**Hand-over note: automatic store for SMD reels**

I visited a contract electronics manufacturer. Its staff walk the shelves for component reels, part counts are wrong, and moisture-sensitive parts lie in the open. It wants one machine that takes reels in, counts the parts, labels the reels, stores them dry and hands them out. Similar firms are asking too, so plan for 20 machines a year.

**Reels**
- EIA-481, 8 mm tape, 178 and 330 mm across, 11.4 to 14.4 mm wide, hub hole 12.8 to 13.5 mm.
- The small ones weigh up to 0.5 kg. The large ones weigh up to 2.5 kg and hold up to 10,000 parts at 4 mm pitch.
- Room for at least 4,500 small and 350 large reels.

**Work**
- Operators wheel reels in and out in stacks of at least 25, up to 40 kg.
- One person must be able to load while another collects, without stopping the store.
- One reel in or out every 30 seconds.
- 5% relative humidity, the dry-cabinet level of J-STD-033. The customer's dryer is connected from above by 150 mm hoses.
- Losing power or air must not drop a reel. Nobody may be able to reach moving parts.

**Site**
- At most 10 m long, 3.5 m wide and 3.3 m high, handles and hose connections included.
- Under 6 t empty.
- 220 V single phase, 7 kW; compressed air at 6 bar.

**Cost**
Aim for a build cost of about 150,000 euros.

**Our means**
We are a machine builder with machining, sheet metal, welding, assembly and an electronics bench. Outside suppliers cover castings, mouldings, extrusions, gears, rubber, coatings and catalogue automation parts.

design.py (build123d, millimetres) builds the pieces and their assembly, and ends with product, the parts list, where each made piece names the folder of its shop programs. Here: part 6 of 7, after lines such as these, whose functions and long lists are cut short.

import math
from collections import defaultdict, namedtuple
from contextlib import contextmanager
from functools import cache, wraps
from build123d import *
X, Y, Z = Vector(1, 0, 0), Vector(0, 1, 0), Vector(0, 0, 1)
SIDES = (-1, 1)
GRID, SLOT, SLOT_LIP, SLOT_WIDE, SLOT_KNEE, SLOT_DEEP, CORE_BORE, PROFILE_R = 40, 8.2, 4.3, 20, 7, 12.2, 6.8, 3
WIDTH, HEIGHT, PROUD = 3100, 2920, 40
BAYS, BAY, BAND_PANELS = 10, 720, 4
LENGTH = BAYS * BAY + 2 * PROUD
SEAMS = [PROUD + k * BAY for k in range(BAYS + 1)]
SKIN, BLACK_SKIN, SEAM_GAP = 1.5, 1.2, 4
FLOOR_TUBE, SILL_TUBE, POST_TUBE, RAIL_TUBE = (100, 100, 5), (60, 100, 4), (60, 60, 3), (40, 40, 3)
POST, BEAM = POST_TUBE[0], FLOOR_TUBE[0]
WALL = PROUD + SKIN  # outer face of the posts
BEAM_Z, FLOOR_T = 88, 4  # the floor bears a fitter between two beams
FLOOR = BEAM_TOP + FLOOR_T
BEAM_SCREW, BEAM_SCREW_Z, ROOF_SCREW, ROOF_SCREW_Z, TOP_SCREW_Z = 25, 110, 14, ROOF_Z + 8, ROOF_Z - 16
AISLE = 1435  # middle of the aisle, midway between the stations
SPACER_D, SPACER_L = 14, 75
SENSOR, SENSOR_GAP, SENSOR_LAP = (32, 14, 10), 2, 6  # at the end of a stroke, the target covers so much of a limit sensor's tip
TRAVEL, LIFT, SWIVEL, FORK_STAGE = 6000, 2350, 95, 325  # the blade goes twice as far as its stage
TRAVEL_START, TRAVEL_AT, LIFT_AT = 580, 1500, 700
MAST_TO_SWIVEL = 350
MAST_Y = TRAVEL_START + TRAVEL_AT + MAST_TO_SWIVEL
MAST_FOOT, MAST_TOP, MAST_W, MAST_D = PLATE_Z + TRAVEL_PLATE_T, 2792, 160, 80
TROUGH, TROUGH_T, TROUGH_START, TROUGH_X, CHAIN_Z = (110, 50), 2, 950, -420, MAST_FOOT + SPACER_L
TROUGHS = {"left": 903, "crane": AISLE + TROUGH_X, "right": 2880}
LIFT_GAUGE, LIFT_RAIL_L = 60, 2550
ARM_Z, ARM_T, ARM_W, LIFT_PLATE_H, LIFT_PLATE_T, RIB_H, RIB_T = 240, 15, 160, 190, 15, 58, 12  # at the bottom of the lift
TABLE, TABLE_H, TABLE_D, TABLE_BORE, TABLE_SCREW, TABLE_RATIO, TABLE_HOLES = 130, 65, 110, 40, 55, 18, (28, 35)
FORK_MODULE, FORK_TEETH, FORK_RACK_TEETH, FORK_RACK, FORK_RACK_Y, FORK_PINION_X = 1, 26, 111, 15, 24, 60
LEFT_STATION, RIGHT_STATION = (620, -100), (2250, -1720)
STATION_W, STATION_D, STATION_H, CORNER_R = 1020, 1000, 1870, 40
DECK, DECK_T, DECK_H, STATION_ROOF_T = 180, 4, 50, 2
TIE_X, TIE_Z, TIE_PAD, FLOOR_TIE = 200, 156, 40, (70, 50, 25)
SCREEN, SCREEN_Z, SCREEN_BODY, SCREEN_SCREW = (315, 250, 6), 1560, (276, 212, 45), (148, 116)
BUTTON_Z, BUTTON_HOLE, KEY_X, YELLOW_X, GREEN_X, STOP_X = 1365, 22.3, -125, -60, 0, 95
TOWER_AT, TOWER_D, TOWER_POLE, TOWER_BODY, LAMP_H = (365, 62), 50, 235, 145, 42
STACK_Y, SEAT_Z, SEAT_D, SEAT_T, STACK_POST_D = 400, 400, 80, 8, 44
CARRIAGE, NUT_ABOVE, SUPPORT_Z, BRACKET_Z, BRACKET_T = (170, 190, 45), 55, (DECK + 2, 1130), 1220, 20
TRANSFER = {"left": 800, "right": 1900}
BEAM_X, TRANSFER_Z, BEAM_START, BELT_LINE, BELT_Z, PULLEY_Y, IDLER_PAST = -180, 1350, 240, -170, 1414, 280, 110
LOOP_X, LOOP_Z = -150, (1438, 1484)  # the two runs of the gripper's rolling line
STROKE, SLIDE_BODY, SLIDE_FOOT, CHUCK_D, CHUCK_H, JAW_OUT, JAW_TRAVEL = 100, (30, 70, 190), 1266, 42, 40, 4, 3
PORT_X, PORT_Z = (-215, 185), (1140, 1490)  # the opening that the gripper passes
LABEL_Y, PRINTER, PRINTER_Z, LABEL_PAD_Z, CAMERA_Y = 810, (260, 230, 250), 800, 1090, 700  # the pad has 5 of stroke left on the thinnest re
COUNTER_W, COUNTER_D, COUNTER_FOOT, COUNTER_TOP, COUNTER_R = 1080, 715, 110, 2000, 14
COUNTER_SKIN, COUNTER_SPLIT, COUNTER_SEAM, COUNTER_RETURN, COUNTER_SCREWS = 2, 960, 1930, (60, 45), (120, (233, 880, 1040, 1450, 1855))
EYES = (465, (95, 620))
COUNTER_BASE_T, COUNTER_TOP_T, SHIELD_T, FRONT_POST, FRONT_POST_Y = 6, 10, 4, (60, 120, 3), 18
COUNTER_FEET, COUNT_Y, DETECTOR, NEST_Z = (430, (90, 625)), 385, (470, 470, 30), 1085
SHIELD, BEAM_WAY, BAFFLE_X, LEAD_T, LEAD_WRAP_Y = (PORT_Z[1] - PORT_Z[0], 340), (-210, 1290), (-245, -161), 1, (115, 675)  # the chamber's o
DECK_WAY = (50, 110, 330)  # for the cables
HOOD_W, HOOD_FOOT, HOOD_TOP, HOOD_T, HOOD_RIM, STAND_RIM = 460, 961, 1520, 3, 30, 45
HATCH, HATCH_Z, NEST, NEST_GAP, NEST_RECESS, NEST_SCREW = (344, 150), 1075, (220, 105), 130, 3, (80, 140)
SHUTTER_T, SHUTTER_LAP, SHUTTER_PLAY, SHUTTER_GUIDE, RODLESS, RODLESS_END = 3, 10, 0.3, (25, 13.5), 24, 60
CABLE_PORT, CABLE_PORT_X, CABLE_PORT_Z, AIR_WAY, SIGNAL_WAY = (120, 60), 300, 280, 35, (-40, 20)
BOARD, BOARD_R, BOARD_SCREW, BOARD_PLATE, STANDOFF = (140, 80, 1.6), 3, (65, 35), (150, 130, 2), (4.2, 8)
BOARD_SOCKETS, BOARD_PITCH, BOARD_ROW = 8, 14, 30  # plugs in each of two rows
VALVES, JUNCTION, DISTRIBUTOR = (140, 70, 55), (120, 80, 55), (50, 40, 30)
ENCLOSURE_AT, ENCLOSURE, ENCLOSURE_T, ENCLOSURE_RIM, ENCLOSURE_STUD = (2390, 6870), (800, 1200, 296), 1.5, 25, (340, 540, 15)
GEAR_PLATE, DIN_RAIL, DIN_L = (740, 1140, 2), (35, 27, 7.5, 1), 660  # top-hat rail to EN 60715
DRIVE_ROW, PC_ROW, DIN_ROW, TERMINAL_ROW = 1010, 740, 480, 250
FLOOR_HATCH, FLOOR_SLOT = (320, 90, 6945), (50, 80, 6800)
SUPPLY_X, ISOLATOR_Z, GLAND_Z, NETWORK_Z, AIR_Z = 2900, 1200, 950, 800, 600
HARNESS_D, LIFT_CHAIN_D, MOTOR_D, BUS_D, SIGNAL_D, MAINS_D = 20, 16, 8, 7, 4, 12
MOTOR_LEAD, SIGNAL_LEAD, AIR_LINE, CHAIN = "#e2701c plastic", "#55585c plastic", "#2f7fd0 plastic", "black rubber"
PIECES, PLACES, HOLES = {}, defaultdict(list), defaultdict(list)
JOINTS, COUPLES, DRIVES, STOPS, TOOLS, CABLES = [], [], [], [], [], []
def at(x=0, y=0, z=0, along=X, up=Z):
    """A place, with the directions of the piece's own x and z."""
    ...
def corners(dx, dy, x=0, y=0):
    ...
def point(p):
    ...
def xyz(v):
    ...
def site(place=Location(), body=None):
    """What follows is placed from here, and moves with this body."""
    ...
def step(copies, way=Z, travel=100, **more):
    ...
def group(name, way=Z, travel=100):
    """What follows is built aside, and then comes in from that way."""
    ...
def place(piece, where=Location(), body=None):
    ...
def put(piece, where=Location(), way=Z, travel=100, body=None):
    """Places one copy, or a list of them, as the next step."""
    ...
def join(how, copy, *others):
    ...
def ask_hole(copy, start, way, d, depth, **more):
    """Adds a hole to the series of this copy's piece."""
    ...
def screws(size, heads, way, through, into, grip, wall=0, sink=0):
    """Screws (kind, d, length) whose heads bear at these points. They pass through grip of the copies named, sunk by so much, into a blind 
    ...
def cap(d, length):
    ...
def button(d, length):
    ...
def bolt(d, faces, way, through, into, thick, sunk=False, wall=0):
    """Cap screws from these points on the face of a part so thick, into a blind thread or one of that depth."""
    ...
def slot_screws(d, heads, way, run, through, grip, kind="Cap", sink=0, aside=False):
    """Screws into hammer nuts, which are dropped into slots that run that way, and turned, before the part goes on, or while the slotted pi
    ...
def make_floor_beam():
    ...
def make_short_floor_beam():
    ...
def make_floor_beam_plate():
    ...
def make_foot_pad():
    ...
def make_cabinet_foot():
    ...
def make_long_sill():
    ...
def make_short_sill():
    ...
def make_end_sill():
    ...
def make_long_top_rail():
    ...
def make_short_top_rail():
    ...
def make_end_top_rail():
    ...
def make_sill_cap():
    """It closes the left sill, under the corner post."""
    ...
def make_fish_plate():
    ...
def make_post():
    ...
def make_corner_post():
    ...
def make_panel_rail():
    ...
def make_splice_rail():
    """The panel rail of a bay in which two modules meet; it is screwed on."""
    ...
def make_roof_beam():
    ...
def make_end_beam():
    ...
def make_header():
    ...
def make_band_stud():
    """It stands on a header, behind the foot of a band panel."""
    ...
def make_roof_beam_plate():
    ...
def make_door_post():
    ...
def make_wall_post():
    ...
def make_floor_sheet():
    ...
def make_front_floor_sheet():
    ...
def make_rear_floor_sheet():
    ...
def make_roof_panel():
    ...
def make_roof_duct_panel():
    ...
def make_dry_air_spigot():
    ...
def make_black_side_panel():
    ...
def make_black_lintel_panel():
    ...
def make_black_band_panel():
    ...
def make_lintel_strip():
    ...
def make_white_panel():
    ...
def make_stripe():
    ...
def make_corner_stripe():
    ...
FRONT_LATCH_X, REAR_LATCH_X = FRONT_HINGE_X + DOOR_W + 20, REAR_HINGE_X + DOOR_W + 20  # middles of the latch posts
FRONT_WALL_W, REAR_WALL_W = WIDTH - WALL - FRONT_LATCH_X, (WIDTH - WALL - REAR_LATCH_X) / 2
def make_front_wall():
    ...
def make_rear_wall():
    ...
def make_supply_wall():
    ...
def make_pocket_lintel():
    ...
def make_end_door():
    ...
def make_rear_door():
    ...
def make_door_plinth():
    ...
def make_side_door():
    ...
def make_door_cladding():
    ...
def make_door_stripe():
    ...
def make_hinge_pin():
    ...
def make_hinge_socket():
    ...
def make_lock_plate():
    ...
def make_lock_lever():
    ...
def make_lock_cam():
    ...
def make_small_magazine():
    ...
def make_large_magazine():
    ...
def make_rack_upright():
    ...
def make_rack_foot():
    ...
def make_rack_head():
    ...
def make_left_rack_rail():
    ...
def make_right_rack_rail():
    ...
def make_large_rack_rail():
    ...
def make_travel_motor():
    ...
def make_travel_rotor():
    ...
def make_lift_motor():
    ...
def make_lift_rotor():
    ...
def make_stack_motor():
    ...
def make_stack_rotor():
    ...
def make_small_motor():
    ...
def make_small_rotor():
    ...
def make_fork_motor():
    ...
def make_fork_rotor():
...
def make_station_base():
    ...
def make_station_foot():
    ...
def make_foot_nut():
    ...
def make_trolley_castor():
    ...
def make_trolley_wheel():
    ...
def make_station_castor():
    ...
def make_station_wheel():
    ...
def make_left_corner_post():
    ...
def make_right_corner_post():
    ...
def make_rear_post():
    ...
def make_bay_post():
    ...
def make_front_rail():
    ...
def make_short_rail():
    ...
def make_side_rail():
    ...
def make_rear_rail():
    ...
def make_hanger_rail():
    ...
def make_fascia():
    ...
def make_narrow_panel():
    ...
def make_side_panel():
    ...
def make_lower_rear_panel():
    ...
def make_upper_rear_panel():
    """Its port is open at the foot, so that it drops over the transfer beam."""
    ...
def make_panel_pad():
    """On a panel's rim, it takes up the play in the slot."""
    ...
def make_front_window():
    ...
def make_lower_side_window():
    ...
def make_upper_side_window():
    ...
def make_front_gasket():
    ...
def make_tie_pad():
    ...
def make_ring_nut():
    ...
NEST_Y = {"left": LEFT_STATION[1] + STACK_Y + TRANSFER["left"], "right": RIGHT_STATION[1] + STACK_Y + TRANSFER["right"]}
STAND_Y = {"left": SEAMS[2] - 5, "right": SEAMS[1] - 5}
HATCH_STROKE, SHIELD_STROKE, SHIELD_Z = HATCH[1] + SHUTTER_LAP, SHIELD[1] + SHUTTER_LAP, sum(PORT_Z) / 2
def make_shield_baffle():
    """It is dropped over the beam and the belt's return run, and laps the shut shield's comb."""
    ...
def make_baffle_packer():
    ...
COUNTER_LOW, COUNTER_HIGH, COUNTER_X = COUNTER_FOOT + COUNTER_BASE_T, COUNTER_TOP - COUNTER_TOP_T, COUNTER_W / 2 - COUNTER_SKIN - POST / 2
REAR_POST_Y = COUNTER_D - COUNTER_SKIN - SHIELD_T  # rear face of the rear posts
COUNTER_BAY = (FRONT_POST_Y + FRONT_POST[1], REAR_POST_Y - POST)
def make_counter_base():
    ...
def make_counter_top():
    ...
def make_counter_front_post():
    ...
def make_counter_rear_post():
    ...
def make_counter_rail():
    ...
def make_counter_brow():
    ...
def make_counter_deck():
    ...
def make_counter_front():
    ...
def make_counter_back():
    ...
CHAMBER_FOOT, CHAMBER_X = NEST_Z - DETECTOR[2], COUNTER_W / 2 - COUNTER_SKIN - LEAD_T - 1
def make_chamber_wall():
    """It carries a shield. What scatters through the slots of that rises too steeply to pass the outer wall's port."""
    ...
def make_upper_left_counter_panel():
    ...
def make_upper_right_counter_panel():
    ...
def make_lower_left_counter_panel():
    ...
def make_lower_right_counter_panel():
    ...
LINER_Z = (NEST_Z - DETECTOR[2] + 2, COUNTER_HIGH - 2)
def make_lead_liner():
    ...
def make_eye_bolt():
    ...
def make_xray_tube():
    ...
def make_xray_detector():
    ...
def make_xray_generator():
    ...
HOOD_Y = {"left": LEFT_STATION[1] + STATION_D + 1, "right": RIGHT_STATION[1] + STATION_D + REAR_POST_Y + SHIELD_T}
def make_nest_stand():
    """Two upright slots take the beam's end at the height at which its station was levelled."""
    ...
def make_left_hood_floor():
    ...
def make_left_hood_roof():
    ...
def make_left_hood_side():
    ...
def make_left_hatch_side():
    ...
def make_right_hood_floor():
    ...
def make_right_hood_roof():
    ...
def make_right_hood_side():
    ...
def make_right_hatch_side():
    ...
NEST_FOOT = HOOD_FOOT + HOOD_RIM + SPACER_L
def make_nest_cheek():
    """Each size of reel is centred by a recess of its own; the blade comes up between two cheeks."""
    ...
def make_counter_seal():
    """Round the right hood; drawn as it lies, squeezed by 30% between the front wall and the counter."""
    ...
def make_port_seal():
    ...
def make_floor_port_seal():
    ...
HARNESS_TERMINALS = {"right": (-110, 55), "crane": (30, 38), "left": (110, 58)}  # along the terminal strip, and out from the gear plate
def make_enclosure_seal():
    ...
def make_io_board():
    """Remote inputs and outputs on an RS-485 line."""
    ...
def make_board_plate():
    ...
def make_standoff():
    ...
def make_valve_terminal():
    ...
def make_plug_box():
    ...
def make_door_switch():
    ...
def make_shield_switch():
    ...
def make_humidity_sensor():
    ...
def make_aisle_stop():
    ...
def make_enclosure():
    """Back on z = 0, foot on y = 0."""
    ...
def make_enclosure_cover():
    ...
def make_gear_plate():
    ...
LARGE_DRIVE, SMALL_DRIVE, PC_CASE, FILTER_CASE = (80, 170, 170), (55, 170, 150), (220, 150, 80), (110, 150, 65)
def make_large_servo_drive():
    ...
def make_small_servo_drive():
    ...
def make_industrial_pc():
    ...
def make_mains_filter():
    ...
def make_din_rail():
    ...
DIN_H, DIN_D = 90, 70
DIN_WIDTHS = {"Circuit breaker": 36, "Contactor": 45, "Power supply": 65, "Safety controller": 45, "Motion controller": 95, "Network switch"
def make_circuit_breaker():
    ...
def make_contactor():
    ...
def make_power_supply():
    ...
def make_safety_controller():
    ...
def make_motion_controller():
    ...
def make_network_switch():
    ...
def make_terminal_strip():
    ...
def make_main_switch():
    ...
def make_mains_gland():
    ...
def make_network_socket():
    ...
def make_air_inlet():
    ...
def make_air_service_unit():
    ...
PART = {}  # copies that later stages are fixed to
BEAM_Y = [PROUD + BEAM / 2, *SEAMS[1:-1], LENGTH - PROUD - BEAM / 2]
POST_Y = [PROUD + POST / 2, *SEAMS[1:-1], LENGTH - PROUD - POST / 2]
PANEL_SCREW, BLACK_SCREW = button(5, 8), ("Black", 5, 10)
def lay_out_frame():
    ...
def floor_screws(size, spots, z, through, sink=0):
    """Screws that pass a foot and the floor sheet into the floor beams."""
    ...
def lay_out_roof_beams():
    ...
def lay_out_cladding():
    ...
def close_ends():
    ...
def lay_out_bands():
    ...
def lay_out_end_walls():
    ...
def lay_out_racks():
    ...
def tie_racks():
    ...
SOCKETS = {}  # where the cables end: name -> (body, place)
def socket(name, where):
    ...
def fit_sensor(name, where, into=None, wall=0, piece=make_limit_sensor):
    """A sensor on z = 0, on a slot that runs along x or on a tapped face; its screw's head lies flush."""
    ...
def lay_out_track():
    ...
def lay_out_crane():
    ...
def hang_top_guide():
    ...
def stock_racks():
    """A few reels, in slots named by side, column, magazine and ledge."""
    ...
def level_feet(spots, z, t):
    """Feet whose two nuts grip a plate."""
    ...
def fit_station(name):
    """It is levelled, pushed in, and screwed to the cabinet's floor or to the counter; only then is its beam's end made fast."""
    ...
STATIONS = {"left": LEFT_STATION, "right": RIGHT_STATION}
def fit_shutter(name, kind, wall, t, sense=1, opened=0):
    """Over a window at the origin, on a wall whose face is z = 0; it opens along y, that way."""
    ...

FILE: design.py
def lay_out_nest(name):
    pieces = {"left": (make_left_hood_floor, make_left_hood_roof, make_left_hood_side, make_left_hatch_side),
              "right": (make_right_hood_floor, make_right_hood_roof, make_right_hood_side, make_right_hatch_side)}[name]
    aisle, front, rear, levels = 1 if name == "left" else -1, HOOD_Y[name], STAND_Y[name], (HOOD_FOOT + HOOD_RIM, HOOD_TOP)
    with site(at(STATIONS[name][0])):
        with group("hood", -Y, 1700):
            stand = put(make_nest_stand, at(0, rear, (HOOD_TOP + FLOOR) / 2, -X, Y))
            pans = []
            for side in SIDES:
                wall = put(pieces[3 if side == aisle else 2], at(side * (HOOD_W - HOOD_T) / 2 - HOOD_T / 2, NEST_Y[name], 0, Y, X), X * side)
                screws(PANEL_SCREW, [(side * HOOD_W / 2, rear + 32, z) for z in (HOOD_FOOT + 15, HOOD_TOP - 15)], X * -side, [wall], stand, HOOD_T, HOOD_T)
                pans = pans or [put(piece, at(0, (front + rear) / 2, z, X, -Z), X) for piece, z in zip(pieces, levels)]
                screws(PANEL_SCREW, [(side * HOOD_W / 2, y, z - 19) for y in (front + 50, rear - 50) for z in levels], X * -side, [wall], pans * 2, HOOD_T, HOOD_T)
                if side == aisle:
                    with site(at(side * HOOD_W / 2, NEST_Y[name], HATCH_Z, Y * side, X * side)):
                        fit_shutter(name + " hatch", "hatch", wall, HOOD_T)
            for side in SIDES[::-1]:
                with site(at(0, NEST_Y[name], 0, X * side)):
                    spots = [(s * NEST_SCREW[0], NEST_SCREW[1]) for s in SIDES]
                    put(make_spacer, [at(x, y, levels[0]) for x, y in spots], Z, 20)
                    cheek = put(make_nest_cheek, at(0, 0, NEST_FOOT), Z, 20)
                    bolt(6, [(x, y, levels[0] - HOOD_T) for x, y in spots], Z, [pans[0]], cheek, SPACER_L + HOOD_T)
        floor_screws(cap(8, 12), [(x, rear + 5 + BEAM_SCREW) for x in (-100, 60)], FLOOR + HOOD_T, stand)
    PART[name, "stand"], PART[name, "pans"] = stand, pans


def lay_out_counter():
    x, (near, far), deck_z = COUNTER_X, COUNTER_BAY, NEST_Z - DETECTOR[2] - SHIELD_T
    base = put(make_counter_base, at(0, 0, COUNTER_FOOT))
    fronts = put(make_counter_front_post, [at(s * x, FRONT_POST_Y + FRONT_POST[1] / 2, COUNTER_LOW) for s in SIDES])
    rears = put(make_counter_rear_post, [at(s * x, REAR_POST_Y - POST / 2, COUNTER_LOW) for s in SIDES])
    rails = put(make_counter_rail, [at(s * x, near, deck_z - POST / 2, X, Y) for s in SIDES], Z, 1000)
    deck = put(make_counter_deck, at(0, (near + far) / 2, deck_z), Z, 1000)
    brow = put(make_counter_brow, at(POST / 2 - x, COUNTER_SKIN + POST / 2, COUNTER_HIGH - POST / 2, Y, X))
    top = put(make_counter_top, at(0, 0, COUNTER_HIGH))
    for other in (base, top):
        join("weld", other, *fronts, *rears)
    join("weld", brow, *fronts, top)
    for rail, front, rear in zip(rails, fronts, rears):
        join("weld", rail, front, rear, deck)
    level_feet([(s * COUNTER_FEET[0], y) for s in SIDES for y in COUNTER_FEET[1]], COUNTER_FOOT, COUNTER_BASE_T)
    eyes = [(s * EYES[0], y, COUNTER_TOP) for s in SIDES for y in EYES[1]]
    put(make_eye_bolt, [at(*p) for p in eyes], Z, 30)
    for p in eyes:
        ask_hole(top, p, -Z, 12, COUNTER_TOP_T, tap=True)
    source = put(make_xray_tube, at(0, COUNT_Y, COUNTER_HIGH, X, -Z), -Z, 100)
    screws(("Sunk", 6, 20), [(u, v, COUNTER_TOP) for u, v in corners(55, 105, 0, COUNT_Y)], -Z, [top], source, COUNTER_TOP_T, 14)
    detector = put(make_xray_detector, at(0, COUNT_Y, deck_z + SHIELD_T))
    bolt(5, [(u, v, deck_z) for u, v in corners(222, 222, 0, COUNT_Y)], Z, [deck], detector, SHIELD_T, wall=12)
    generator = put(make_xray_generator, at(-130, COUNT_Y, COUNTER_LOW))
    bolt(6, [(u, v, COUNTER_FOOT) for u, v in corners(180, 150, -130, COUNT_Y)], Z, [base], generator, COUNTER_BASE_T, wall=14)
    socket("x-ray tube", at(75, COUNT_Y - 6, COUNTER_HIGH - 70, Y, X))
    socket("detector", at(DETECTOR[0] / 2, COUNT_Y + 16, NEST_Z - DETECTOR[2] / 2, Y, X))
    for k, y in ((1, COUNT_Y - 6), (2, COUNT_Y - 100)):
        socket(f"generator {k}", at(80, y, COUNTER_LOW + 140, Y, X))
    fit_plug_box("counter box", at(400, 380, COUNTER_LOW, Y), base, COUNTER_BASE_T)
    for (name, y, inward), posts in zip(CHAMBER_WALLS, (fronts, rears)):
        with group("chamber wall", X, COUNTER_W + 20):
            PART[name] = wall = put(make_chamber_wall, at(0, y + SHIELD_T * (inward.Y < 0), 0, X, -Y))
            with site(at(0, y, SHIELD_Z, Z, inward)):
                fit_shutter(name, "shield", wall, SHIELD_T, round(inward.Y), 1)
            switches = [(name + " switch", -SHIELD[1] / 2 - SHUTTER_LAP - SENSOR_GAP, 1, PORT_Z[0] + 60)]
            switches += [(f"panel switch {s}", s * (CHAMBER_X - 1), s, 1750) for s in SIDES if inward.Y > 0]
            for switch, tip, way, z in switches:
                fit_sensor(switch, at(tip - way * SENSOR[0] / 2, y, z, X * way, inward), wall, SHIELD_T + 0.5, make_shield_switch)
        for side, post in zip(SIDES, posts):
            screws(button(6, 10), [(side * x, y, z) for z in (CHAMBER_FOOT + 25, COUNTER_HIGH - 90)], -inward, [wall], post, SHIELD_T, POST_TUBE[2])
    with group("counter front", -Y, 100):
        front = put(make_counter_front, at(0, FRONT_POST_Y, 0, X, -Y))
        PART["tie pads"] = put(make_tie_pad, [at(s * TIE_X, FRONT_POST_Y - SHIELD_T, TIE_Z, X, -Y) for s in SIDES], -Y)
        join("weld", front, *PART["tie pads"])
    screws(button(6, 10), [(s * x, FRONT_POST_Y - SHIELD_T, z + 30) for z in COUNTER_SCREWS[1] for s in SIDES], Y, [front], fronts * len(COUNTER_SCREWS[1]), SHIELD_T, POST_TUBE[2])
    back = put(make_counter_back, at(0, REAR_POST_Y + SHIELD_T, 0, X, -Y), Y)
    screws(("Sunk", 5, 12), [(s * x, REAR_POST_Y + SHIELD_T, z) for z in (200, 760, 1320, 1880) for s in SIDES], -Y, [back], rears * 4, SHIELD_T, POST_TUBE[2])
    PART["counter posts"] = fronts, rears
    return back


CHAMBER_WALLS = (("front shield", COUNTER_BAY[0] + SHIELD_T, Y), ("rear shield", COUNTER_BAY[1] - SHIELD_T, -Y))  # their faces toward the tube
COUNTER_AT = at(RIGHT_STATION[0], RIGHT_STATION[1] + STATION_D)


def fit_counter():
    seal = put(make_counter_seal, at(RIGHT_STATION[0], PROUD - SKIN, (HOOD_TOP + HOOD_FOOT) / 2, X, -Y), -Y, 120)
    port = put(make_port_seal, at(RIGHT_STATION[0] + CABLE_PORT_X, PROUD - SKIN, CABLE_PORT_Z, X, -Y), -Y, 40)
    join("glue", PART["Front wall"], seal, port)
    with site(COUNTER_AT):
        with group("counter", -Y, 400):
            back = lay_out_counter()
        spots = [(x, REAR_POST_Y + SHIELD_T + HOOD_T, z - 18) for x in (-120, 120) for z in (HOOD_FOOT + HOOD_RIM, HOOD_TOP)]
        screws(button(5, 6), spots, -Y, [PART["right", "pans"] * 2], back, HOOD_T, SHIELD_T)


def close_counter():
    """The beam goes in through wide ports; baffles are then set to it from the side. The side panels come off with the counter in its place."""
    panels = {-1: (make_lower_left_counter_panel, make_upper_left_counter_panel), 1: (make_lower_right_counter_panel, make_upper_right_counter_panel)}
    with site(COUNTER_AT):
        for name, y, inward in CHAMBER_WALLS:
            way = [inward * 40, Z * 220, X * -500]
            packer = put(make_baffle_packer, at(0, y + SHIELD_T * (inward.Y > 0), 0, X, -Y), way)
            baffle = put(make_shield_baffle, at(0, y + inward.Y * SHIELD_T + SHUTTER_T * (inward.Y > 0), 0, X, -Y), way)
            spots = [(BAFFLE_X[0] + 12, y + inward.Y * (SHIELD_T + SHUTTER_T), z) for z in (BEAM_WAY[1] + 10, PORT_Z[1] - 20)]
            screws(button(5, 12), spots, -inward, [baffle, packer], PART[name], SHIELD_T + SHUTTER_T, SHIELD_T)
        for side, front, rear in zip(SIDES, *PART["counter posts"]):
            u, out = side * COUNTER_W / 2, X * side
            lower = put(panels[side][0], at(u, COUNTER_D / 2, (COUNTER_LOW + COUNTER_SPLIT) / 2, Y, -out), out)
            with group("lined panel", [out * 50, Y * -30, out * 100]):
                upper = put(panels[side][1], at(u, COUNTER_D / 2, (COUNTER_HIGH + COUNTER_SPLIT) / 2, Y, -out))
                join("glue", put(make_lead_liner, at(u - side * COUNTER_SKIN, sum(COUNTER_BAY) / 2, sum(LINER_Z) / 2, Y, -out), -out), upper)
            sheets, heights = [lower if z < COUNTER_SPLIT else upper for z in COUNTER_SCREWS[1]], COUNTER_SCREWS[1]
            screws(button(6, 10), [(u, COUNTER_SCREWS[0], z) for z in heights], -out, [sheets], front, COUNTER_SKIN, POST_TUBE[2])
            screws(button(4, 6), [(u, REAR_POST_Y - POST / 2, z) for z in heights], -out, [sheets], rear, COUNTER_SKIN, POST_TUBE[2])


# ---------------------------------------------------------------- layout: electrics


def fit_board(name, where):
    """On a profile's face, z = 0, whose slots run along y."""
    with site(where):
        with group("board", Z, 30):
            carrier = put(make_board_plate)
            posts = put(make_standoff, [at(*p) for p in corners(*BOARD_SCREW)], -Z, 15)
            join("press", carrier, *posts)
            put(make_io_board, at(0, 0, STANDOFF[1]), Z, 20)
            screws(cap(3, 6), [(*p, STANDOFF[1] + BOARD[2]) for p in corners(*BOARD_SCREW)], -Z, [], None, BOARD[2])
        slot_screws(5, [(s * GRID / 2, s * (BOARD[1] / 2 + 13), BOARD_PLATE[2]) for s in SIDES], -Z, Y, [carrier], BOARD_PLATE[2], "Button")
        for k in range(2 * BOARD_SOCKETS):
            socket(f"{name} {k}", at((k % BOARD_SOCKETS - (BOARD_SOCKETS - 1) / 2) * BOARD_PITCH, BOARD_ROW * (-1 if k < BOARD_SOCKETS else 1), STANDOFF[1] + BOARD[2]))


def fit_valves(name, where):
    with site(where):
        valves = put(make_valve_terminal, way=Z, travel=30)
        slot_screws(5, [(s * LIFT_GAUGE, 0, 12) for s in SIDES], -Z, Y, [valves], 12)
        for k in range(4):
            socket(f"{name} {k}", at(24 * k - 36, 0, VALVES[2]))
        for k, lead in enumerate(("coils", "up switch", "down switch")):
            socket(f"{name} {lead}", at(30 - 30 * k, VALVES[1] / 2, 18, X, Y))


def fit_plug_box(name, where, into, wall):
    """The harness comes in at -x; the lid has three rows of six outlets."""
    w, h, d = JUNCTION
    with site(where):
        box = put(make_plug_box, way=Z, travel=40)
        screws(cap(5, 12), [(s * (w / 2 - 9), s * (h / 2 - 9), 8) for s in SIDES], -Z, [box], into, 8, wall, d - 8)
        socket(name + " harness", at(-w / 2, 0, d / 2, Y, -X))
        for k in range(18):
            socket(f"{name} {k}", at(18 * (k % 6) - 45, (0, -22, 22)[k // 6], d))


def lay_out_gear_plate():
    t = GEAR_PLATE[2]
    gear_plate = put(make_gear_plate, at(0, ENCLOSURE[1] / 2, -t))
    units = [(make_large_servo_drive, LARGE_DRIVE, f"drive {k}", 95 * k - 280, DRIVE_ROW) for k in range(2)]
    units += [(make_small_servo_drive, SMALL_DRIVE, f"drive {k + 2}", 75 * k - 95, DRIVE_ROW) for k in range(6)]
    units += [(make_mains_filter, FILTER_CASE, "filter", -260, PC_ROW), (make_industrial_pc, PC_CASE, "pc", 200, PC_ROW)]
    copies = [place(piece, at(x, y)) for piece, _, _, x, y in units]
    step(copies, Z, 30)
    screws(cap(4, 6), [(x, y + s * (size[1] / 2 + 8), 3) for s in SIDES for _, size, _, x, y in units], -Z, [copies * 2], gear_plate, 3, t)
    for _, (w, h, d), name, x, y in units:
        terminals(name, x, y, h, d - 20)
    rows = {DIN_ROW: [make_circuit_breaker] * 3 + [make_contactor] * 2 + [make_power_supply, make_safety_controller, make_motion_controller, make_network_switch], TERMINAL_ROW: [make_terminal_strip]}
    for y, pieces in rows.items():
        rail = put(make_din_rail, at(0, y), Z, 20)
        screws(button(5, 6), [(k * 300, y, DIN_RAIL[3]) for k in (-1, 0, 1)], -Z, [rail], gear_plate, DIN_RAIL[3], t)
        x = -sum(DIN_WIDTHS[piece.piece] + 12 for piece in pieces) / 2
        for piece in pieces:
            w = DIN_WIDTHS[piece.piece] + 12
            copy = put(piece, at(x + w / 2, y), Z, 20)
            join("snap", copy, rail)
            terminals(copy, x + w / 2, y, DIN_H, DIN_D - 20)
            x += w
    for k in range(10):
        socket(f"terminal {k}", at(32 * k - 144, TERMINAL_ROW + DIN_H / 2, DIN_D - 20, X, Y))
    for name, (x, z) in HARNESS_TERMINALS.items():
        socket(name + " terminal", at(x, TERMINAL_ROW - DIN_H / 2, z, X, -Y))
    for name, side in (("air", -1), ("rear", 1)):
        socket(name + " terminal", at(side * DIN_WIDTHS["Terminal strip"] / 2, TERMINAL_ROW, DIN_D - 20, Y, X * side))
    return gear_plate


def terminals(name, x, y, h, z):
    """Two terminals on a device's top and two under it."""
    for end, way in (("top", Y), ("foot", -Y)):
        for k in range(2):
            socket(f"{name} {end} {k}", at(x + 16 * k - 8, y + way.Y * h / 2, z, X, way))


def lay_out_control():
    (w, h, d), (dx, dy, stud), t = ENCLOSURE, ENCLOSURE_STUD, ENCLOSURE_T
    with site(at(*ENCLOSURE_AT, FLOOR, -X, Y)):
        box = put(make_enclosure, way=Y, travel=1800)
    floor_screws(cap(8, 12), [(ENCLOSURE_AT[0] + x, BEAM_Y[-1] - 38) for x in (-300, 300)], FLOOR + t, box)
    join("glue", box, put(make_enclosure_seal, at(ENCLOSURE_AT[0], FLOOR_HATCH[2], FLOOR + t), [Z * 60, Y * 400]))
    join("glue", PART["sheets"][-1], *put(make_floor_port_seal, [at(x, FLOOR_SLOT[2], FLOOR) for x in TROUGHS.values()], Z, 30))
    with site(at(*ENCLOSURE_AT, FLOOR, -X, Y)):
        with group("gear plate", Z, 800), site(at(0, 0, t + stud + GEAR_PLATE[2])):
            gear_plate = lay_out_gear_plate()
        screws(cap(8, 12), [(x, y, t + stud + GEAR_PLATE[2]) for x, y in corners(dx, dy, 0, h / 2)], -Z, [gear_plate], box, GEAR_PLATE[2], stud - 2)
        cover = put(make_enclosure_cover, at(0, h / 2, d), Z, 200)
        screws(button(6, 8), [(x, y, d + 2) for x, y in corners(w / 2 - 14, h / 2 - 100, 0, h / 2)], -Z, [cover], box, 2, 4)
    walls, posts = PART["walls"], PART["door_posts"]
    for name, piece, post, where in (("front door switch", make_door_switch, posts[0][1], at(FRONT_LATCH_X - POST / 2, POST_Y[0] - 8, 700, -Y, -X)),
                                     ("rear door switch", make_door_switch, posts[BAYS][0], at(REAR_LATCH_X - POST / 2, POST_Y[-1] + 8, 700, Y, -X)),
                                     ("side door switch", make_door_switch, walls[-1]["posts"][2], at(WALL + POST / 2 - 8, SEAMS[2] - POST / 2, 700, -X, -Y)),
                                     ("humidity", make_humidity_sensor, posts[BAYS][1], at(REAR_LATCH_X + REAR_WALL_W, POST_Y[-1] - POST / 2, 1500, Z, -Y))):
        fit_sensor(name, where, post, POST_TUBE[2] + 1.5, piece)
    with site(at(REAR_LATCH_X, POST_Y[-1] - POST / 2, 1300, X, -Y)):
        stop = put(make_aisle_stop, way=Z, travel=30)
        screws(cap(4, 10), [(0, s * 30, 6) for s in SIDES], -Z, [stop], posts[BAYS][0], 6, POST_TUBE[2], 39)
        socket("aisle stop", at(0, -40, 22, X, -Y))
    fit_plug_box("rear box", at(1930, 7070, FLOOR, Y), PART["sheets"][-1], FLOOR_T)
    fit_plug_box("front box", at(1900, 300, FLOOR, -X), PART["sheets"][0], FLOOR_T)


def fit_supply():
    """The fittings in the supply wall."""
    wall, y = PART["Supply wall"], LENGTH - PROUD + SKIN
    fittings = ((make_main_switch, ISOLATOR_Z, 60), (make_mains_gland, GLAND_Z, 14), (make_network_socket, NETWORK_Z, 30), (make_air_inlet, AIR_Z, 30))
    step([place(piece, at(SUPPLY_X, y, z, X, Y)) for piece, z, _ in fittings], Y, 80)
    put(make_ring_nut, [at(SUPPLY_X, y - SKIN - 6, z, X, Y) for _, z, _ in fittings], -Y, 70)
    for piece, z, behind in fittings:
        ask_hole(wall, (SUPPLY_X, y, z), -Y, BUTTON_HOLE, SKIN)
        socket(piece.piece.lower(), at(SUPPLY_X, y - behind, z, X, -Y))
    socket("main switch out", at(SUPPLY_X - 7, y - 48, ISOLATOR_Z, Y, -X))
    with site(at(SUPPLY_X, y - SKIN, AIR_Z - 200, -Z, -Y)):
        unit = put(make_air_service_unit, way=Z, travel=30)
        screws(button(5, 12), [(0, s * 60, -SKIN) for s in SIDES], Z, [wall], unit, SKIN, 12)
        for s, end in zip(SIDES, ("out", "in")):
            socket("air " + end, at(-25, s * 40, 30, Y, -X))


# ---------------------------------------------------------------- layout: cables and air lines


def to(x=None, y=None, z=None, body=None):
    """A leg of a cable's way; from a body on, the way moves with that body."""
    return body, [None if v is None else v + o for v, o in zip((x, y, z), point((0, 0, 0)))]


def cable(d, finish, start, end, *legs):
    """From socket to socket, with round corners; the letters x, y, z run to the far end's value."""
    (body, a), (last, b) = SOCKETS[start], SOCKETS[end]
    near, far = ((p * Location((0, 0, 4 * d))).position for p in (a, b))
    way = [(body, a.position), (body, near)]
    for leg in legs:
        for moved, target in [(None, [v if k == letter else None for k, v in zip("xyz", far)]) for letter in leg] if isinstance(leg, str) else [leg]:
            body = moved or body
            way.append((body, Vector([old if new is None else new for old, new in zip(way[-1][1], target)])))
    kinks = way[:1]
    for on, p in way[1:] + [(last, far), (last, b.position)]:
        if len(kinks) > 1 and (p - kinks[-1][1]).cross((kinks[-1][1] - kinks[-2][1]).normalized()).length < 0.01:
            kinks.pop()
        kinks.append((on, p))
    runs = [q - p for (_, p), (_, q) in zip(kinks, kinks[1:])]
    room = [run.length - 0.5 if k in (0, len(runs) - 1) else run.length / 2 - 0.25 for k, run in enumerate(runs)]
    through = [[kinks[0][0], xyz(a.position), xyz(runs[0].normalized())]]
    for k, (on, p) in enumerate(kinks[1:-1]):
        reach = min(4 * d, room[k], room[k + 1])
        through += [[on, xyz(p + run.normalized() * s * reach), xyz(run.normalized())] for s, run in zip(SIDES, runs[k:])]
    CABLES.append({"d": d, "finish": finish, "through": through + [[last, xyz(b.position), xyz(runs[-1].normalized())]]})


def wire_control():
    front, brush = ENCLOSURE_AT[1] + 215, FLOOR + 870
    cable(MAINS_D, CHAIN, "mains gland", "main switch", "yz")
    cable(MAINS_D, CHAIN, "main switch out", "filter top 0", to(x=2840), to(y=front, z=brush + 40), "xyz")
    cable(MOTOR_D, CHAIN, "filter foot 0", "Circuit breaker-1 top 0", to(z=770), "xyz")
    chains = [["Circuit breaker-1", "Circuit breaker-2", "Circuit breaker-3"], ["Contactor-1", "Contactor-2"],
              ["Power supply-1", "Safety controller-1", "Motion controller-1", "Network switch-1"], [f"drive {k}" for k in range(8)]]
    for chain in chains:
        for a, b in zip(chain, chain[1:]):
            cable(SIGNAL_D, SIGNAL_LEAD, a + " top 1", b + " top 0")
    for k, (a, b) in enumerate((("Circuit breaker-1", "Contactor-1"), ("Circuit breaker-2", "Power supply-1"), ("Contactor-2", "Safety controller-1"))):
        cable(SIGNAL_D, SIGNAL_LEAD, a + " foot 0", b + " foot 0", to(z=555 - 8 * k), "x")
    cable(MOTOR_D, CHAIN, "Contactor-2 top 1", "drive 0 top 0", to(z=720), to(y=front + 30), to(z=1290), "xy")
    cable(SIGNAL_D, SIGNAL_LEAD, "Motion controller-1 foot 1", "drive 7 top 1", to(z=555), to(y=front + 30), to(z=1290), "xy")
    cable(SIGNAL_D, SIGNAL_LEAD, "Network switch-1 top 1", "pc foot 0", to(z=740), "xy")
    cable(BUS_D, SIGNAL_LEAD, "network socket", "pc top 1", to(y=front), to(z=brush), "xy")
    cable(SIGNAL_D, SIGNAL_LEAD, "Circuit breaker-3 foot 0", "terminal 0", to(z=520), "x")
    cable(SIGNAL_D, SIGNAL_LEAD, "Safety controller-1 foot 1", "terminal 9", to(z=520), "x")
    for k in range(8):
        cable(MOTOR_D, MOTOR_LEAD, f"drive {k} foot 0", f"terminal {k + 1}", to(z=1030), to(y=front), to(z=940), to(x=SOCKETS[f"terminal {k + 1}"][1].position.X, z=640), to(z=500), "y")
    cable(10, AIR_LINE, "air inlet", "air in", to(y=7120), to(z=510), "xy")
    cable(10, AIR_LINE, "air out", "air terminal", to(z=500), to(y=front - 25), to(z=brush - 300), to(x=2720), "zy")
    cable(BUS_D, SIGNAL_LEAD, "rear terminal", "rear box harness", to(x=2060), to(y=front - 15), to(z=brush - 300), to(x=1950), to(y=6960), "zx")
    cable(SIGNAL_D, SIGNAL_LEAD, "rear box 0", "travel rear limit", to(z=230), to(x=1720), to(y=7225, z=200), to(x=AISLE + 75), to(y=7180), "zy")
    cable(SIGNAL_D, SIGNAL_LEAD, "rear box 1", "humidity", to(z=1300), "xy")
    cable(SIGNAL_D, SIGNAL_LEAD, "rear box 2", "aisle stop", to(z=1930), to(y=7160), to(x=690), to(z=1200), "xy")
    cable(SIGNAL_D, SIGNAL_LEAD, "rear box 3", "rear door switch", to(z=1940), to(y=7150), to(x=570), "zx")


def through_floor(name, z):
    """A harness's way from the enclosure, under the floor at this height, and up into its trough."""
    y, arch = FLOOR_SLOT[2], FLOOR + 95
    return to(z=z), to(x=TROUGHS[name], y=y), to(z=arch), to(y=y - 170), to(y=y - 400, z=FLOOR + 18)


def wire_crane():
    bend, arm, rise = MAST_Y - 680, ARM_Z + LIFT_AT, through_floor("crane", 60)
    with site(at(AISLE, MAST_Y)):
        cable(HARNESS_D, CHAIN, "crane terminal", "crane box harness", *rise, to(y=bend - MAST_Y), to(z=CHAIN_Z - 12), to(y=222, body="travel"), to(x=-250))
        cable(LIFT_CHAIN_D, CHAIN, "crane box 0", "lift plug 0", to(z=430), to(x=-104, y=150), to(z=1680), to(y=MAST_D / 2), to(z=650), "yx")
        cable(11, MOTOR_LEAD, "crane box 1", "travel motor", "zx")
        cable(BUS_D, SIGNAL_LEAD, "crane box 2", "crane board 0", "zx")
        cable(9, MOTOR_LEAD, "crane box 5", "lift motor", to(z=430), "xy")
        cable(SIGNAL_D, SIGNAL_LEAD, "lift bottom limit", "crane board 14", to(y=-11, z=MAST_FOOT + 40), to(z=MAST_FOOT + 3), to(x=-108), to(y=125), "zx")
        cable(SIGNAL_D, SIGNAL_LEAD, "lift top limit", "crane board 15", to(z=MAST_FOOT + 3), to(x=-100), to(y=115), "zx")
        cable(MOTOR_D, MOTOR_LEAD, "lift plug 4", "swivel motor", to(z=arm + 55), "yzx")
        centre, channel = -MAST_TO_SWIVEL, arm + ARM_T + TABLE_H + 4
        loop = FORK_PINION_X + FORK_STAGE / 2 + 70  # the fork motor's lead rolls ahead of it, at half its speed
        cable(BUS_D, MOTOR_LEAD, "lift plug 2", "fork motor", to(z=arm + 40), to(y=centre), to(z=arm - 40), to(x=-12), to(z=channel, body="swivel"), to(x=174), to(y=centre - loop), "z")
        for plug, end, dy, *legs in ((1, "fork home", 6, to(y=centre + 100), "zx"), (3, "reel on fork", -6, to(y=centre - 130), to(y=centre - 170, z=channel + 13), "x")):
            cable(SIGNAL_D, SIGNAL_LEAD, f"lift plug {plug}", end, to(z=arm + 25), to(y=centre + dy), to(z=arm - 25), to(x=0), to(z=channel, body="swivel"), to(x=-75), *legs)


def wire_station(name):
    box, board, valves, (x, y) = name + " box", name + " board", name + " valves", STATIONS[name]
    port = [to(x=x + CABLE_PORT_X, y=1080 if name == "left" else 200, z=CABLE_PORT_Z), to(y=y + STATION_D - 100)]
    cable(HARNESS_D, CHAIN, name + " terminal", box + " harness", *through_floor(name, 30), to(y=1400 if name == "left" else 900), *port)
    with site(at(x, y)):
        cable(MOTOR_D, MOTOR_LEAD, box + " 1", name + " transfer motor", to(z=1660), to(x=-280), "yz")
        cable(BUS_D, SIGNAL_LEAD, box + " 2", board + " 0", "zy")
        cable(MOTOR_D, MOTOR_LEAD, box + " 3", name + " stack motor", "z", to(x=280), "y")
        cable(MOTOR_D, AIR_LINE, box + " 4", valves + " 0", "z", to(x=280), "y")
        cable(MOTOR_D, AIR_LINE, valves + " 1", name + " slide air", to(x=250), to(z=1560), to(y=600), to(x=LOOP_X), to(z=LOOP_Z[0]), to(y=STACK_Y + TRANSFER[name] / 2 + 40), to(z=LOOP_Z[1]),
              to(y=STACK_Y, body=name + " transfer"), to(x=-110))
        cable(SIGNAL_D, AIR_LINE, name + " chuck feed", name + " chuck air", to(y=STACK_Y + 90), to(z=SLIDE_FOOT + 100), to(x=70), "zy")
        # straight to the plug box: the stop circuit's two channels, and the screen's and the camera's supply and network
        cable(SIGNAL_D, SIGNAL_LEAD, box + " 17", name + " emergency stop", to(z=1425), to(y=130), "xz")
        cable(SIGNAL_D, SIGNAL_LEAD, box + " 11", f"{name} curtain 1", to(z=270), to(y=540), to(z=DECK + 6), to(y=130), "zx")
        cable(SIGNAL_D, SIGNAL_LEAD, box + " 6", f"{name} curtain -1", to(z=270), to(x=250), to(y=733), to(z=DECK + 25), to(x=-315), to(y=130), "zx")
        cable(BUS_D, SIGNAL_LEAD, box + " 16", name + " screen", to(z=SCREEN_Z), to(y=150), "x")
        cable(BUS_D, SIGNAL_LEAD, box + " 12", name + " camera", "z", to(x=200), to(x=120, y=CAMERA_Y))
        # to the board
        cable(SIGNAL_D, SIGNAL_LEAD, board + " 1", name + " magnet", to(x=385), to(z=1600), to(y=545), to(z=320), to(x=270), "yx")
        for k, end, y in ((2, "top", 500), (3, "bottom", 300)):
            cable(SIGNAL_D, SIGNAL_LEAD, f"{name} stack {end} limit", f"{board} {k}", to(z=SUPPORT_Z[1] - 15), to(y=y), to(x=393), to(z=1590), "yz")
        cable(SIGNAL_D, SIGNAL_LEAD, board + " 4", name + " transfer home limit", to(x=300), to(y=200), "xz")
        slot = TRANSFER_Z - GRID + SLOT_KNEE
        cable(SIGNAL_D, SIGNAL_LEAD, name + " transfer end limit", board + " 5", to(y=STACK_Y + TRANSFER[name] - 80, z=slot), to(y=490), to(y=450, z=slot - 12), to(y=430), to(x=-240),
              to(y=190), to(z=1630), to(x=320), "yz")
        cable(SIGNAL_D, SIGNAL_LEAD, name + " stack top", board + " 6", to(x=300), to(z=1690), "yz")
        for k, lead, x, z in ((7, "coils", 383, 1575), (14, "up switch", 355, 1545), (15, "down switch", 340, 1575)):
            cable(SIGNAL_D, SIGNAL_LEAD, f"{valves} {lead}", f"{board} {k}", to(z=z), to(x=x), "yz")
        for k, operator in enumerate(("green button", "yellow button", "key switch")):
            cable(SIGNAL_D, SIGNAL_LEAD, f"{board} {8 + k}", f"{name} {operator}", to(x=260 + 12 * k), to(z=1735 + 10 * k), to(y=120), "xz")
        cable(SIGNAL_D, SIGNAL_LEAD, board + " 11", name + " tower", to(x=TOWER_AT[0]), to(z=1770), "y")
        if name == "left":
            cable(BUS_D, AIR_LINE, box + " 5", "left hatch", to(z=350), to(x=CABLE_PORT_X + AIR_WAY, y=850), to(z=CABLE_PORT_Z), to(y=1100), "zy")
            cable(SIGNAL_D, SIGNAL_LEAD, box + " 0", "side door switch", to(z=CABLE_PORT_Z + SIGNAL_WAY[1]), to(x=CABLE_PORT_X + SIGNAL_WAY[0]), to(y=1150), to(x=200), to(z=FLOOR + 4), to(x=-400), "yz")
            return
        cable(MOTOR_D, CHAIN, box + " 0", "labeller", "zy")
        cable(LIFT_CHAIN_D, CHAIN, box + " 5", "counter box harness", to(z=420), to(x=420, y=560), to(y=760), to(x=CABLE_PORT_X + AIR_WAY, y=900, z=CABLE_PORT_Z), to(y=STATION_D + 130))
        for k, side in ((14, -1), (13, 1)):
            cable(SIGNAL_D, SIGNAL_LEAD, f"{box} {k}", f"door catch {side}", to(z=1790), to(y=580) if side < 0 else to(x=420), "xyz")


def wire_counter():
    """The chamber's leads rise through the deck, and up its right side between the two shields."""
    x, y = DECK_WAY[2], sum(COUNTER_BAY) / 2
    with site(COUNTER_AT):
        cable(MOTOR_D, CHAIN, "counter box 0", "generator 2", "z", to(x=200), "y")
        cable(MAINS_D, CHAIN, "generator 1", "x-ray tube", to(x=200), to(z=500), to(x=x), "z")
        cable(BUS_D, SIGNAL_LEAD, "counter box 1", "detector", to(z=700), to(x=x, y=COUNT_Y + 16, z=900), "z")
        for k, end, dx, dy, *legs in ((12, "front shield", 12, -35, to(z=1620), "xy"), (17, "rear shield", 12, 35, to(z=1620), "xy"),
                                      (6, "front shield switch", -12, -35, to(z=1900), to(y=200), to(x=-300), "zy"), (11, "rear shield switch", -12, 35, to(z=1900), to(y=570), to(x=-300), "zy"),
                                      (7, "panel switch -1", 0, -45, to(z=1930), to(y=190), to(x=-420), "zy"), (16, "panel switch 1", 15, 18, to(z=1750), to(x=440), "y")):
            air = end.endswith("shield")
            cable(BUS_D if air else SIGNAL_D, AIR_LINE if air else SIGNAL_LEAD, f"counter box {k}", end, to(z=760), to(x=x + dx, y=y + dy, z=960), *legs)
        cable(BUS_D, SIGNAL_LEAD, "counter box 5", "front box harness", to(z=CABLE_PORT_Z + SIGNAL_WAY[1]), to(y=520), to(x=CABLE_PORT_X + SIGNAL_WAY[0]), to(y=900), "zyx")
    cable(BUS_D, AIR_LINE, "front box 0", "right hatch", to(z=800), "yx")
    cable(SIGNAL_D, SIGNAL_LEAD, "front box 4", "front door switch", to(z=400), "xyz")
    cable(SIGNAL_D, SIGNAL_LEAD, "front box 5", "travel front limit", to(y=450), to(z=FLOOR + 5), to(y=720), to(x=AISLE + 75), "y")


lay_out_frame()
lay_out_track()
lay_out_crane()
lay_out_racks()
lay_out_nest("left")
lay_out_nest("right")
lay_out_control()
lay_out_roof_beams()
tie_racks()
hang_top_guide()
stock_racks()
lay_out_end_walls()
close_ends()
lay_out_bands()
fit_supply()
fit_counter()
fit_station("left")
fit_station("right")
close_counter()
lay_out_cladding()
wire_control()
wire_crane()
wire_station("left")
wire_station("right")
wire_counter()

if __name__ == "__main__":
    assembly = Compound(children=[
        *[p * make_floor_beam() for p in PLACES["Floor beam"]],  # Floor beam
        *[p * make_short_floor_beam() for p in PLACES["Short floor beam"]],  # Short floor beam
        *[p * make_floor_beam_plate() for p in PLACES["Floor beam plate"]],  # Floor beam plate
        *[p * make_foot_pad() for p in PLACES["Foot pad"]],  # Foot pad
        *[p * make_cabinet_foot() for p in PLACES["Cabinet foot"]],  # Cabinet foot
        *[p * make_long_sill() for p in PLACES["Long sill"]],  # Long sill
        *[p * make_short_sill() for p in PLACES["Short sill"]],  # Short sill
        *[p * make_end_sill() for p in PLACES["End sill"]],  # End sill

        *[p * make_long_top_rail() for p in PLACES["Long top rail"]],  # Long top rail
        *[p * make_short_top_rail() for p in PLACES["Short top rail"]],  # Short top rail
        *[p * make_end_top_rail() for p in PLACES["End top rail"]],  # End top rail
        *[p * make_sill_cap() for p in PLACES["Sill cap"]],  # Sill cap
        *[p * make_fish_plate() for p in PLACES["Fish plate"]],  # Fish plate
        *[p * make_post() for p in PLACES["Post"]],  # Post
        *[p * make_corner_post() for p in PLACES["Corner post"]],  # Corner post
        *[p * make_panel_rail() for p in PLACES["Panel rail"]],  # Panel rail
        *[p * make_splice_rail() for p in PLACES["Splice rail"]],  # Splice rail
        *[p * make_roof_beam() for p in PLACES["Roof beam"]],  # Roof beam
        *[p * make_end_beam() for p in PLACES["End beam"]],  # End beam
        *[p * make_header() for p in PLACES["Header"]],  # Header
        *[p * make_band_stud() for p in PLACES["Band stud"]],  # Band stud
        *[p * make_roof_beam_plate() for p in PLACES["Roof beam plate"]],  # Roof beam plate
        *[p * make_door_post() for p in PLACES["Door post"]],  # Door post
        *[p * make_wall_post() for p in PLACES["Wall post"]],  # Wall post
        *[p * make_floor_sheet() for p in PLACES["Floor sheet"]],  # Floor sheet
        *[p * make_front_floor_sheet() for p in PLACES["Front floor sheet"]],  # Front floor sheet
        *[p * make_rear_floor_sheet() for p in PLACES["Rear floor sheet"]],  # Rear floor sheet
        *[p * make_roof_panel() for p in PLACES["Roof panel"]],  # Roof panel
        *[p * make_roof_duct_panel() for p in PLACES["Roof duct panel"]],  # Roof duct panel
        *[p * make_dry_air_spigot() for p in PLACES["Dry air spigot"]],  # Dry air spigot
        *[p * make_black_side_panel() for p in PLACES["Black side panel"]],  # Black side panel
        *[p * make_black_lintel_panel() for p in PLACES["Black lintel panel"]],  # Black lintel panel
        *[p * make_black_band_panel() for p in PLACES["Black band panel"]],  # Black band panel
        *[p * make_lintel_strip() for p in PLACES["Lintel strip"]],  # Lintel strip
        *[p * make_white_panel() for p in PLACES["White panel"]],  # White panel
        *[p * make_stripe() for p in PLACES["Stripe"]],  # Stripe
        *[p * make_corner_stripe() for p in PLACES["Corner stripe"]],  # Corner stripe
        *[p * make_front_wall() for p in PLACES["Front wall"]],  # Front wall
        *[p * make_rear_wall() for p in PLACES["Rear wall"]],  # Rear wall
        *[p * make_supply_wall() for p in PLACES["Supply wall"]],  # Supply wall
        *[p * make_pocket_lintel() for p in PLACES["Pocket lintel"]],  # Pocket lintel
        *[p * make_end_door() for p in PLACES["End door"]],  # End door
        *[p * make_rear_door() for p in PLACES["Rear door"]],  # Rear door
        *[p * make_door_plinth() for p in PLACES["Door plinth"]],  # Door plinth
        *[p * make_side_door() for p in PLACES["Side door"]],  # Side door
        *[p * make_door_cladding() for p in PLACES["Door cladding"]],  # Door cladding
        *[p * make_door_stripe() for p in PLACES["Door stripe"]],  # Door stripe
        *[p * make_hinge_pin() for p in PLACES["Hinge pin"]],  # Hinge pin
        *[p * make_hinge_socket() for p in PLACES["Hinge socket"]],  # Hinge socket
        *[p * make_lock_plate() for p in PLACES["Lock plate"]],  # Lock plate
        *[p * make_lock_lever() for p in PLACES["Lock lever"]],  # Lock lever
        *[p * make_lock_cam() for p in PLACES["Lock cam"]],  # Lock cam
        *[p * make_small_magazine() for p in PLACES["Small magazine"]],  # Small magazine
        *[p * make_large_magazine() for p in PLACES["Large magazine"]],  # Large magazine
        *[p * make_rack_upright() for p in PLACES["Rack upright"]],  # Rack upright
        *[p * make_rack_foot() for p in PLACES["Rack foot"]],  # Rack foot
        *[p * make_rack_head() for p in PLACES["Rack head"]],  # Rack head
        *[p * make_left_rack_rail() for p in PLACES["Left rack rail"]],  # Left rack rail
        *[p * make_right_rack_rail() for p in PLACES["Right rack rail"]],  # Right rack rail
        *[p * make_large_rack_rail() for p in PLACES["Large rack rail"]],  # Large rack rail
        *[p * make_travel_motor() for p in PLACES["Travel motor"]],  # Travel motor
        *[p * make_travel_rotor() for p in PLACES["Travel rotor"]],  # Travel rotor
        *[p * make_lift_motor() for p in PLACES["Lift motor"]],  # Lift motor
        *[p * make_lift_rotor() for p in PLACES["Lift rotor"]],  # Lift rotor
        *[p * make_stack_motor() for p in PLACES["Stack motor"]],  # Stack motor
        *[p * make_stack_rotor() for p in PLACES["Stack rotor"]],  # Stack rotor
        *[p * make_small_motor() for p in PLACES["Small motor"]],  # Small motor
        *[p * make_small_rotor() for p in PLACES["Small rotor"]],  # Small rotor
        *[p * make_fork_motor() for p in PLACES["Fork motor"]],  # Fork motor
        *[p * make_fork_rotor() for p in PLACES["Fork rotor"]],  # Fork rotor
        *[p * make_travel_gearbox() for p in PLACES["Travel gearbox"]],  # Travel gearbox
        *[p * make_travel_sun_shaft() for p in PLACES["Travel sun shaft"]],  # Travel sun shaft
        *[p * make_travel_carrier() for p in PLACES["Travel carrier"]],  # Travel carrier
        *[p * make_lift_gearbox() for p in PLACES["Lift gearbox"]],  # Lift gearbox
        *[p * make_lift_sun_shaft() for p in PLACES["Lift sun shaft"]],  # Lift sun shaft
        *[p * make_lift_carrier() for p in PLACES["Lift carrier"]],  # Lift carrier
        *[p * make_transfer_gearbox() for p in PLACES["Transfer gearbox"]],  # Transfer gearbox
        *[p * make_transfer_sun_shaft() for p in PLACES["Transfer sun shaft"]],  # Transfer sun shaft
        *[p * make_transfer_carrier() for p in PLACES["Transfer carrier"]],  # Transfer carrier
        *[p * make_fork_gearbox() for p in PLACES["Fork gearbox"]],  # Fork gearbox
        *[p * make_fork_sun_shaft() for p in PLACES["Fork sun shaft"]],  # Fork sun shaft
        *[p * make_fork_carrier() for p in PLACES["Fork carrier"]],  # Fork carrier
        *[p * make_spacer() for p in PLACES["Spacer"]],  # Spacer
        *[p * make_limit_sensor() for p in PLACES["Limit sensor"]],  # Limit sensor
        *[p * make_reel_sensor() for p in PLACES["Reel sensor"]],  # Reel sensor
        *[p * make_rail_bed() for p in PLACES["Rail bed"]],  # Rail bed
        *[p * make_front_rack_bed() for p in PLACES["Front rack bed"]],  # Front rack bed
        *[p * make_middle_rack_bed() for p in PLACES["Middle rack bed"]],  # Middle rack bed
        *[p * make_rear_rack_bed() for p in PLACES["Rear rack bed"]],  # Rear rack bed
        *[p * make_travel_rail() for p in PLACES["Travel rail"]],  # Travel rail
        *[p * make_travel_block() for p in PLACES["Travel block"]],  # Travel block
        *[p * make_travel_rack() for p in PLACES["Travel rack"]],  # Travel rack
        *[p * make_travel_pinion() for p in PLACES["Travel pinion"]],  # Travel pinion
        *[p * make_top_guide() for p in PLACES["Top guide"]],  # Top guide
        *[p * make_buffer_block() for p in PLACES["Buffer block"]],  # Buffer block
        *[p * make_shock_absorber() for p in PLACES["Shock absorber"]],  # Shock absorber
        *[p * make_cable_trough() for p in PLACES["Cable trough"]],  # Cable trough
        *[p * make_travel_plate() for p in PLACES["Travel plate"]],  # Travel plate
        *[p * make_striker() for p in PLACES["Striker"]],  # Striker
        *[p * make_mast() for p in PLACES["Mast"]],  # Mast
        *[p * make_mast_gusset() for p in PLACES["Mast gusset"]],  # Mast gusset
        *[p * make_mast_head() for p in PLACES["Mast head"]],  # Mast head
        *[p * make_roller_stud() for p in PLACES["Roller stud"]],  # Roller stud
        *[p * make_roller_ring() for p in PLACES["Roller ring"]],  # Roller ring
        *[p * make_chain_bracket() for p in PLACES["Chain bracket"]],  # Chain bracket
        *[p * make_chain_guide() for p in PLACES["Chain guide"]],  # Chain guide
        *[p * make_rubber_buffer() for p in PLACES["Rubber buffer"]],  # Rubber buffer
        *[p * make_lift_rail() for p in PLACES["Lift rail"]],  # Lift rail
        *[p * make_lift_block() for p in PLACES["Lift block"]],  # Lift block
        *[p * make_mast_nut_strip() for p in PLACES["Mast nut strip"]],  # Mast nut strip
        *[p * make_lift_drive_plate() for p in PLACES["Lift drive plate"]],  # Lift drive plate
        *[p * make_lift_pulley() for p in PLACES["Lift pulley"]],  # Lift pulley
        *[p * make_lift_belt() for p in PLACES["Lift belt"]],  # Lift belt
        *[p * make_idler_plate() for p in PLACES["Idler plate"]],  # Idler plate
        *[p * make_idler_axle() for p in PLACES["Idler axle"]],  # Idler axle
        *[p * make_idler_pulley() for p in PLACES["Idler pulley"]],  # Idler pulley
        *[p * make_idler_spacer() for p in PLACES["Idler spacer"]],  # Idler spacer
        *[p * make_idler_cap() for p in PLACES["Idler cap"]],  # Idler cap
        *[p * make_bearing_inner_ring() for p in PLACES["Bearing inner ring"]],  # Bearing inner ring
        *[p * make_bearing_outer_ring() for p in PLACES["Bearing outer ring"]],  # Bearing outer ring
        *[p * make_lift_plate() for p in PLACES["Lift plate"]],  # Lift plate
        *[p * make_lift_dog() for p in PLACES["Lift dog"]],  # Lift dog
        *[p * make_lift_belt_block() for p in PLACES["Lift belt block"]],  # Lift belt block
        *[p * make_lift_belt_clamp() for p in PLACES["Lift belt clamp"]],  # Lift belt clamp
        *[p * make_lift_arm() for p in PLACES["Lift arm"]],  # Lift arm
        *[p * make_arm_rib() for p in PLACES["Arm rib"]],  # Arm rib
        *[p * make_swivel_case() for p in PLACES["Swivel case"]],  # Swivel case
        *[p * make_swivel_table() for p in PLACES["Swivel table"]],  # Swivel table
        *[p * make_swivel_pinion() for p in PLACES["Swivel pinion"]],  # Swivel pinion
        *[p * make_fork_base() for p in PLACES["Fork base"]],  # Fork base
        *[p * make_fork_rail() for p in PLACES["Fork rail"]],  # Fork rail
        *[p * make_fork_block() for p in PLACES["Fork block"]],  # Fork block
        *[p * make_fork_stage() for p in PLACES["Fork stage"]],  # Fork stage
        *[p * make_fork_motor_plate() for p in PLACES["Fork motor plate"]],  # Fork motor plate
        *[p * make_fork_stud() for p in PLACES["Fork stud"]],  # Fork stud
        *[p * make_fork_stop() for p in PLACES["Fork stop"]],  # Fork stop
        *[p * make_fork_rack() for p in PLACES["Fork rack"]],  # Fork rack
        *[p * make_fork_pinion() for p in PLACES["Fork pinion"]],  # Fork pinion
        *[p * make_fork_slide() for p in PLACES["Fork slide"]],  # Fork slide
        *[p * make_fork_blade() for p in PLACES["Fork blade"]],  # Fork blade
        *[p * make_hub_pin() for p in PLACES["Hub pin"]],  # Hub pin
        *[p * make_small_reel() for p in PLACES["Small reel"]],  # Small reel
        *[p * make_large_reel() for p in PLACES["Large reel"]],  # Large reel
        *[p * make_station_base() for p in PLACES["Station base"]],  # Station base
        *[p * make_station_foot() for p in PLACES["Station foot"]],  # Station foot
        *[p * make_foot_nut() for p in PLACES["Foot nut"]],  # Foot nut
        *[p * make_trolley_castor() for p in PLACES["Trolley castor"]],  # Trolley castor
        *[p * make_trolley_wheel() for p in PLACES["Trolley wheel"]],  # Trolley wheel
        *[p * make_station_castor() for p in PLACES["Station castor"]],  # Station castor
        *[p * make_station_wheel() for p in PLACES["Station wheel"]],  # Station wheel
        *[p * make_left_corner_post() for p in PLACES["Left corner post"]],  # Left corner post
        *[p * make_right_corner_post() for p in PLACES["Right corner post"]],  # Right corner post
        *[p * make_rear_post() for p in PLACES["Rear post"]],  # Rear post
        *[p * make_bay_post() for p in PLACES["Bay post"]],  # Bay post
        *[p * make_front_rail() for p in PLACES["Front rail"]],  # Front rail
        *[p * make_short_rail() for p in PLACES["Short rail"]],  # Short rail
        *[p * make_side_rail() for p in PLACES["Side rail"]],  # Side rail
        *[p * make_rear_rail() for p in PLACES["Rear rail"]],  # Rear rail
        *[p * make_hanger_rail() for p in PLACES["Hanger rail"]],  # Hanger rail
        *[p * make_fascia() for p in PLACES["Fascia"]],  # Fascia
        *[p * make_narrow_panel() for p in PLACES["Narrow panel"]],  # Narrow panel
        *[p * make_side_panel() for p in PLACES["Side panel"]],  # Side panel
        *[p * make_lower_rear_panel() for p in PLACES["Lower rear panel"]],  # Lower rear panel
        *[p * make_upper_rear_panel() for p in PLACES["Upper rear panel"]],  # Upper rear panel
        *[p * make_panel_pad() for p in PLACES["Panel pad"]],  # Panel pad
        *[p * make_front_window() for p in PLACES["Front window"]],  # Front window
        *[p * make_lower_side_window() for p in PLACES["Lower side window"]],  # Lower side window
        *[p * make_upper_side_window() for p in PLACES["Upper side window"]],  # Upper side window
        *[p * make_front_gasket() for p in PLACES["Front gasket"]],  # Front gasket
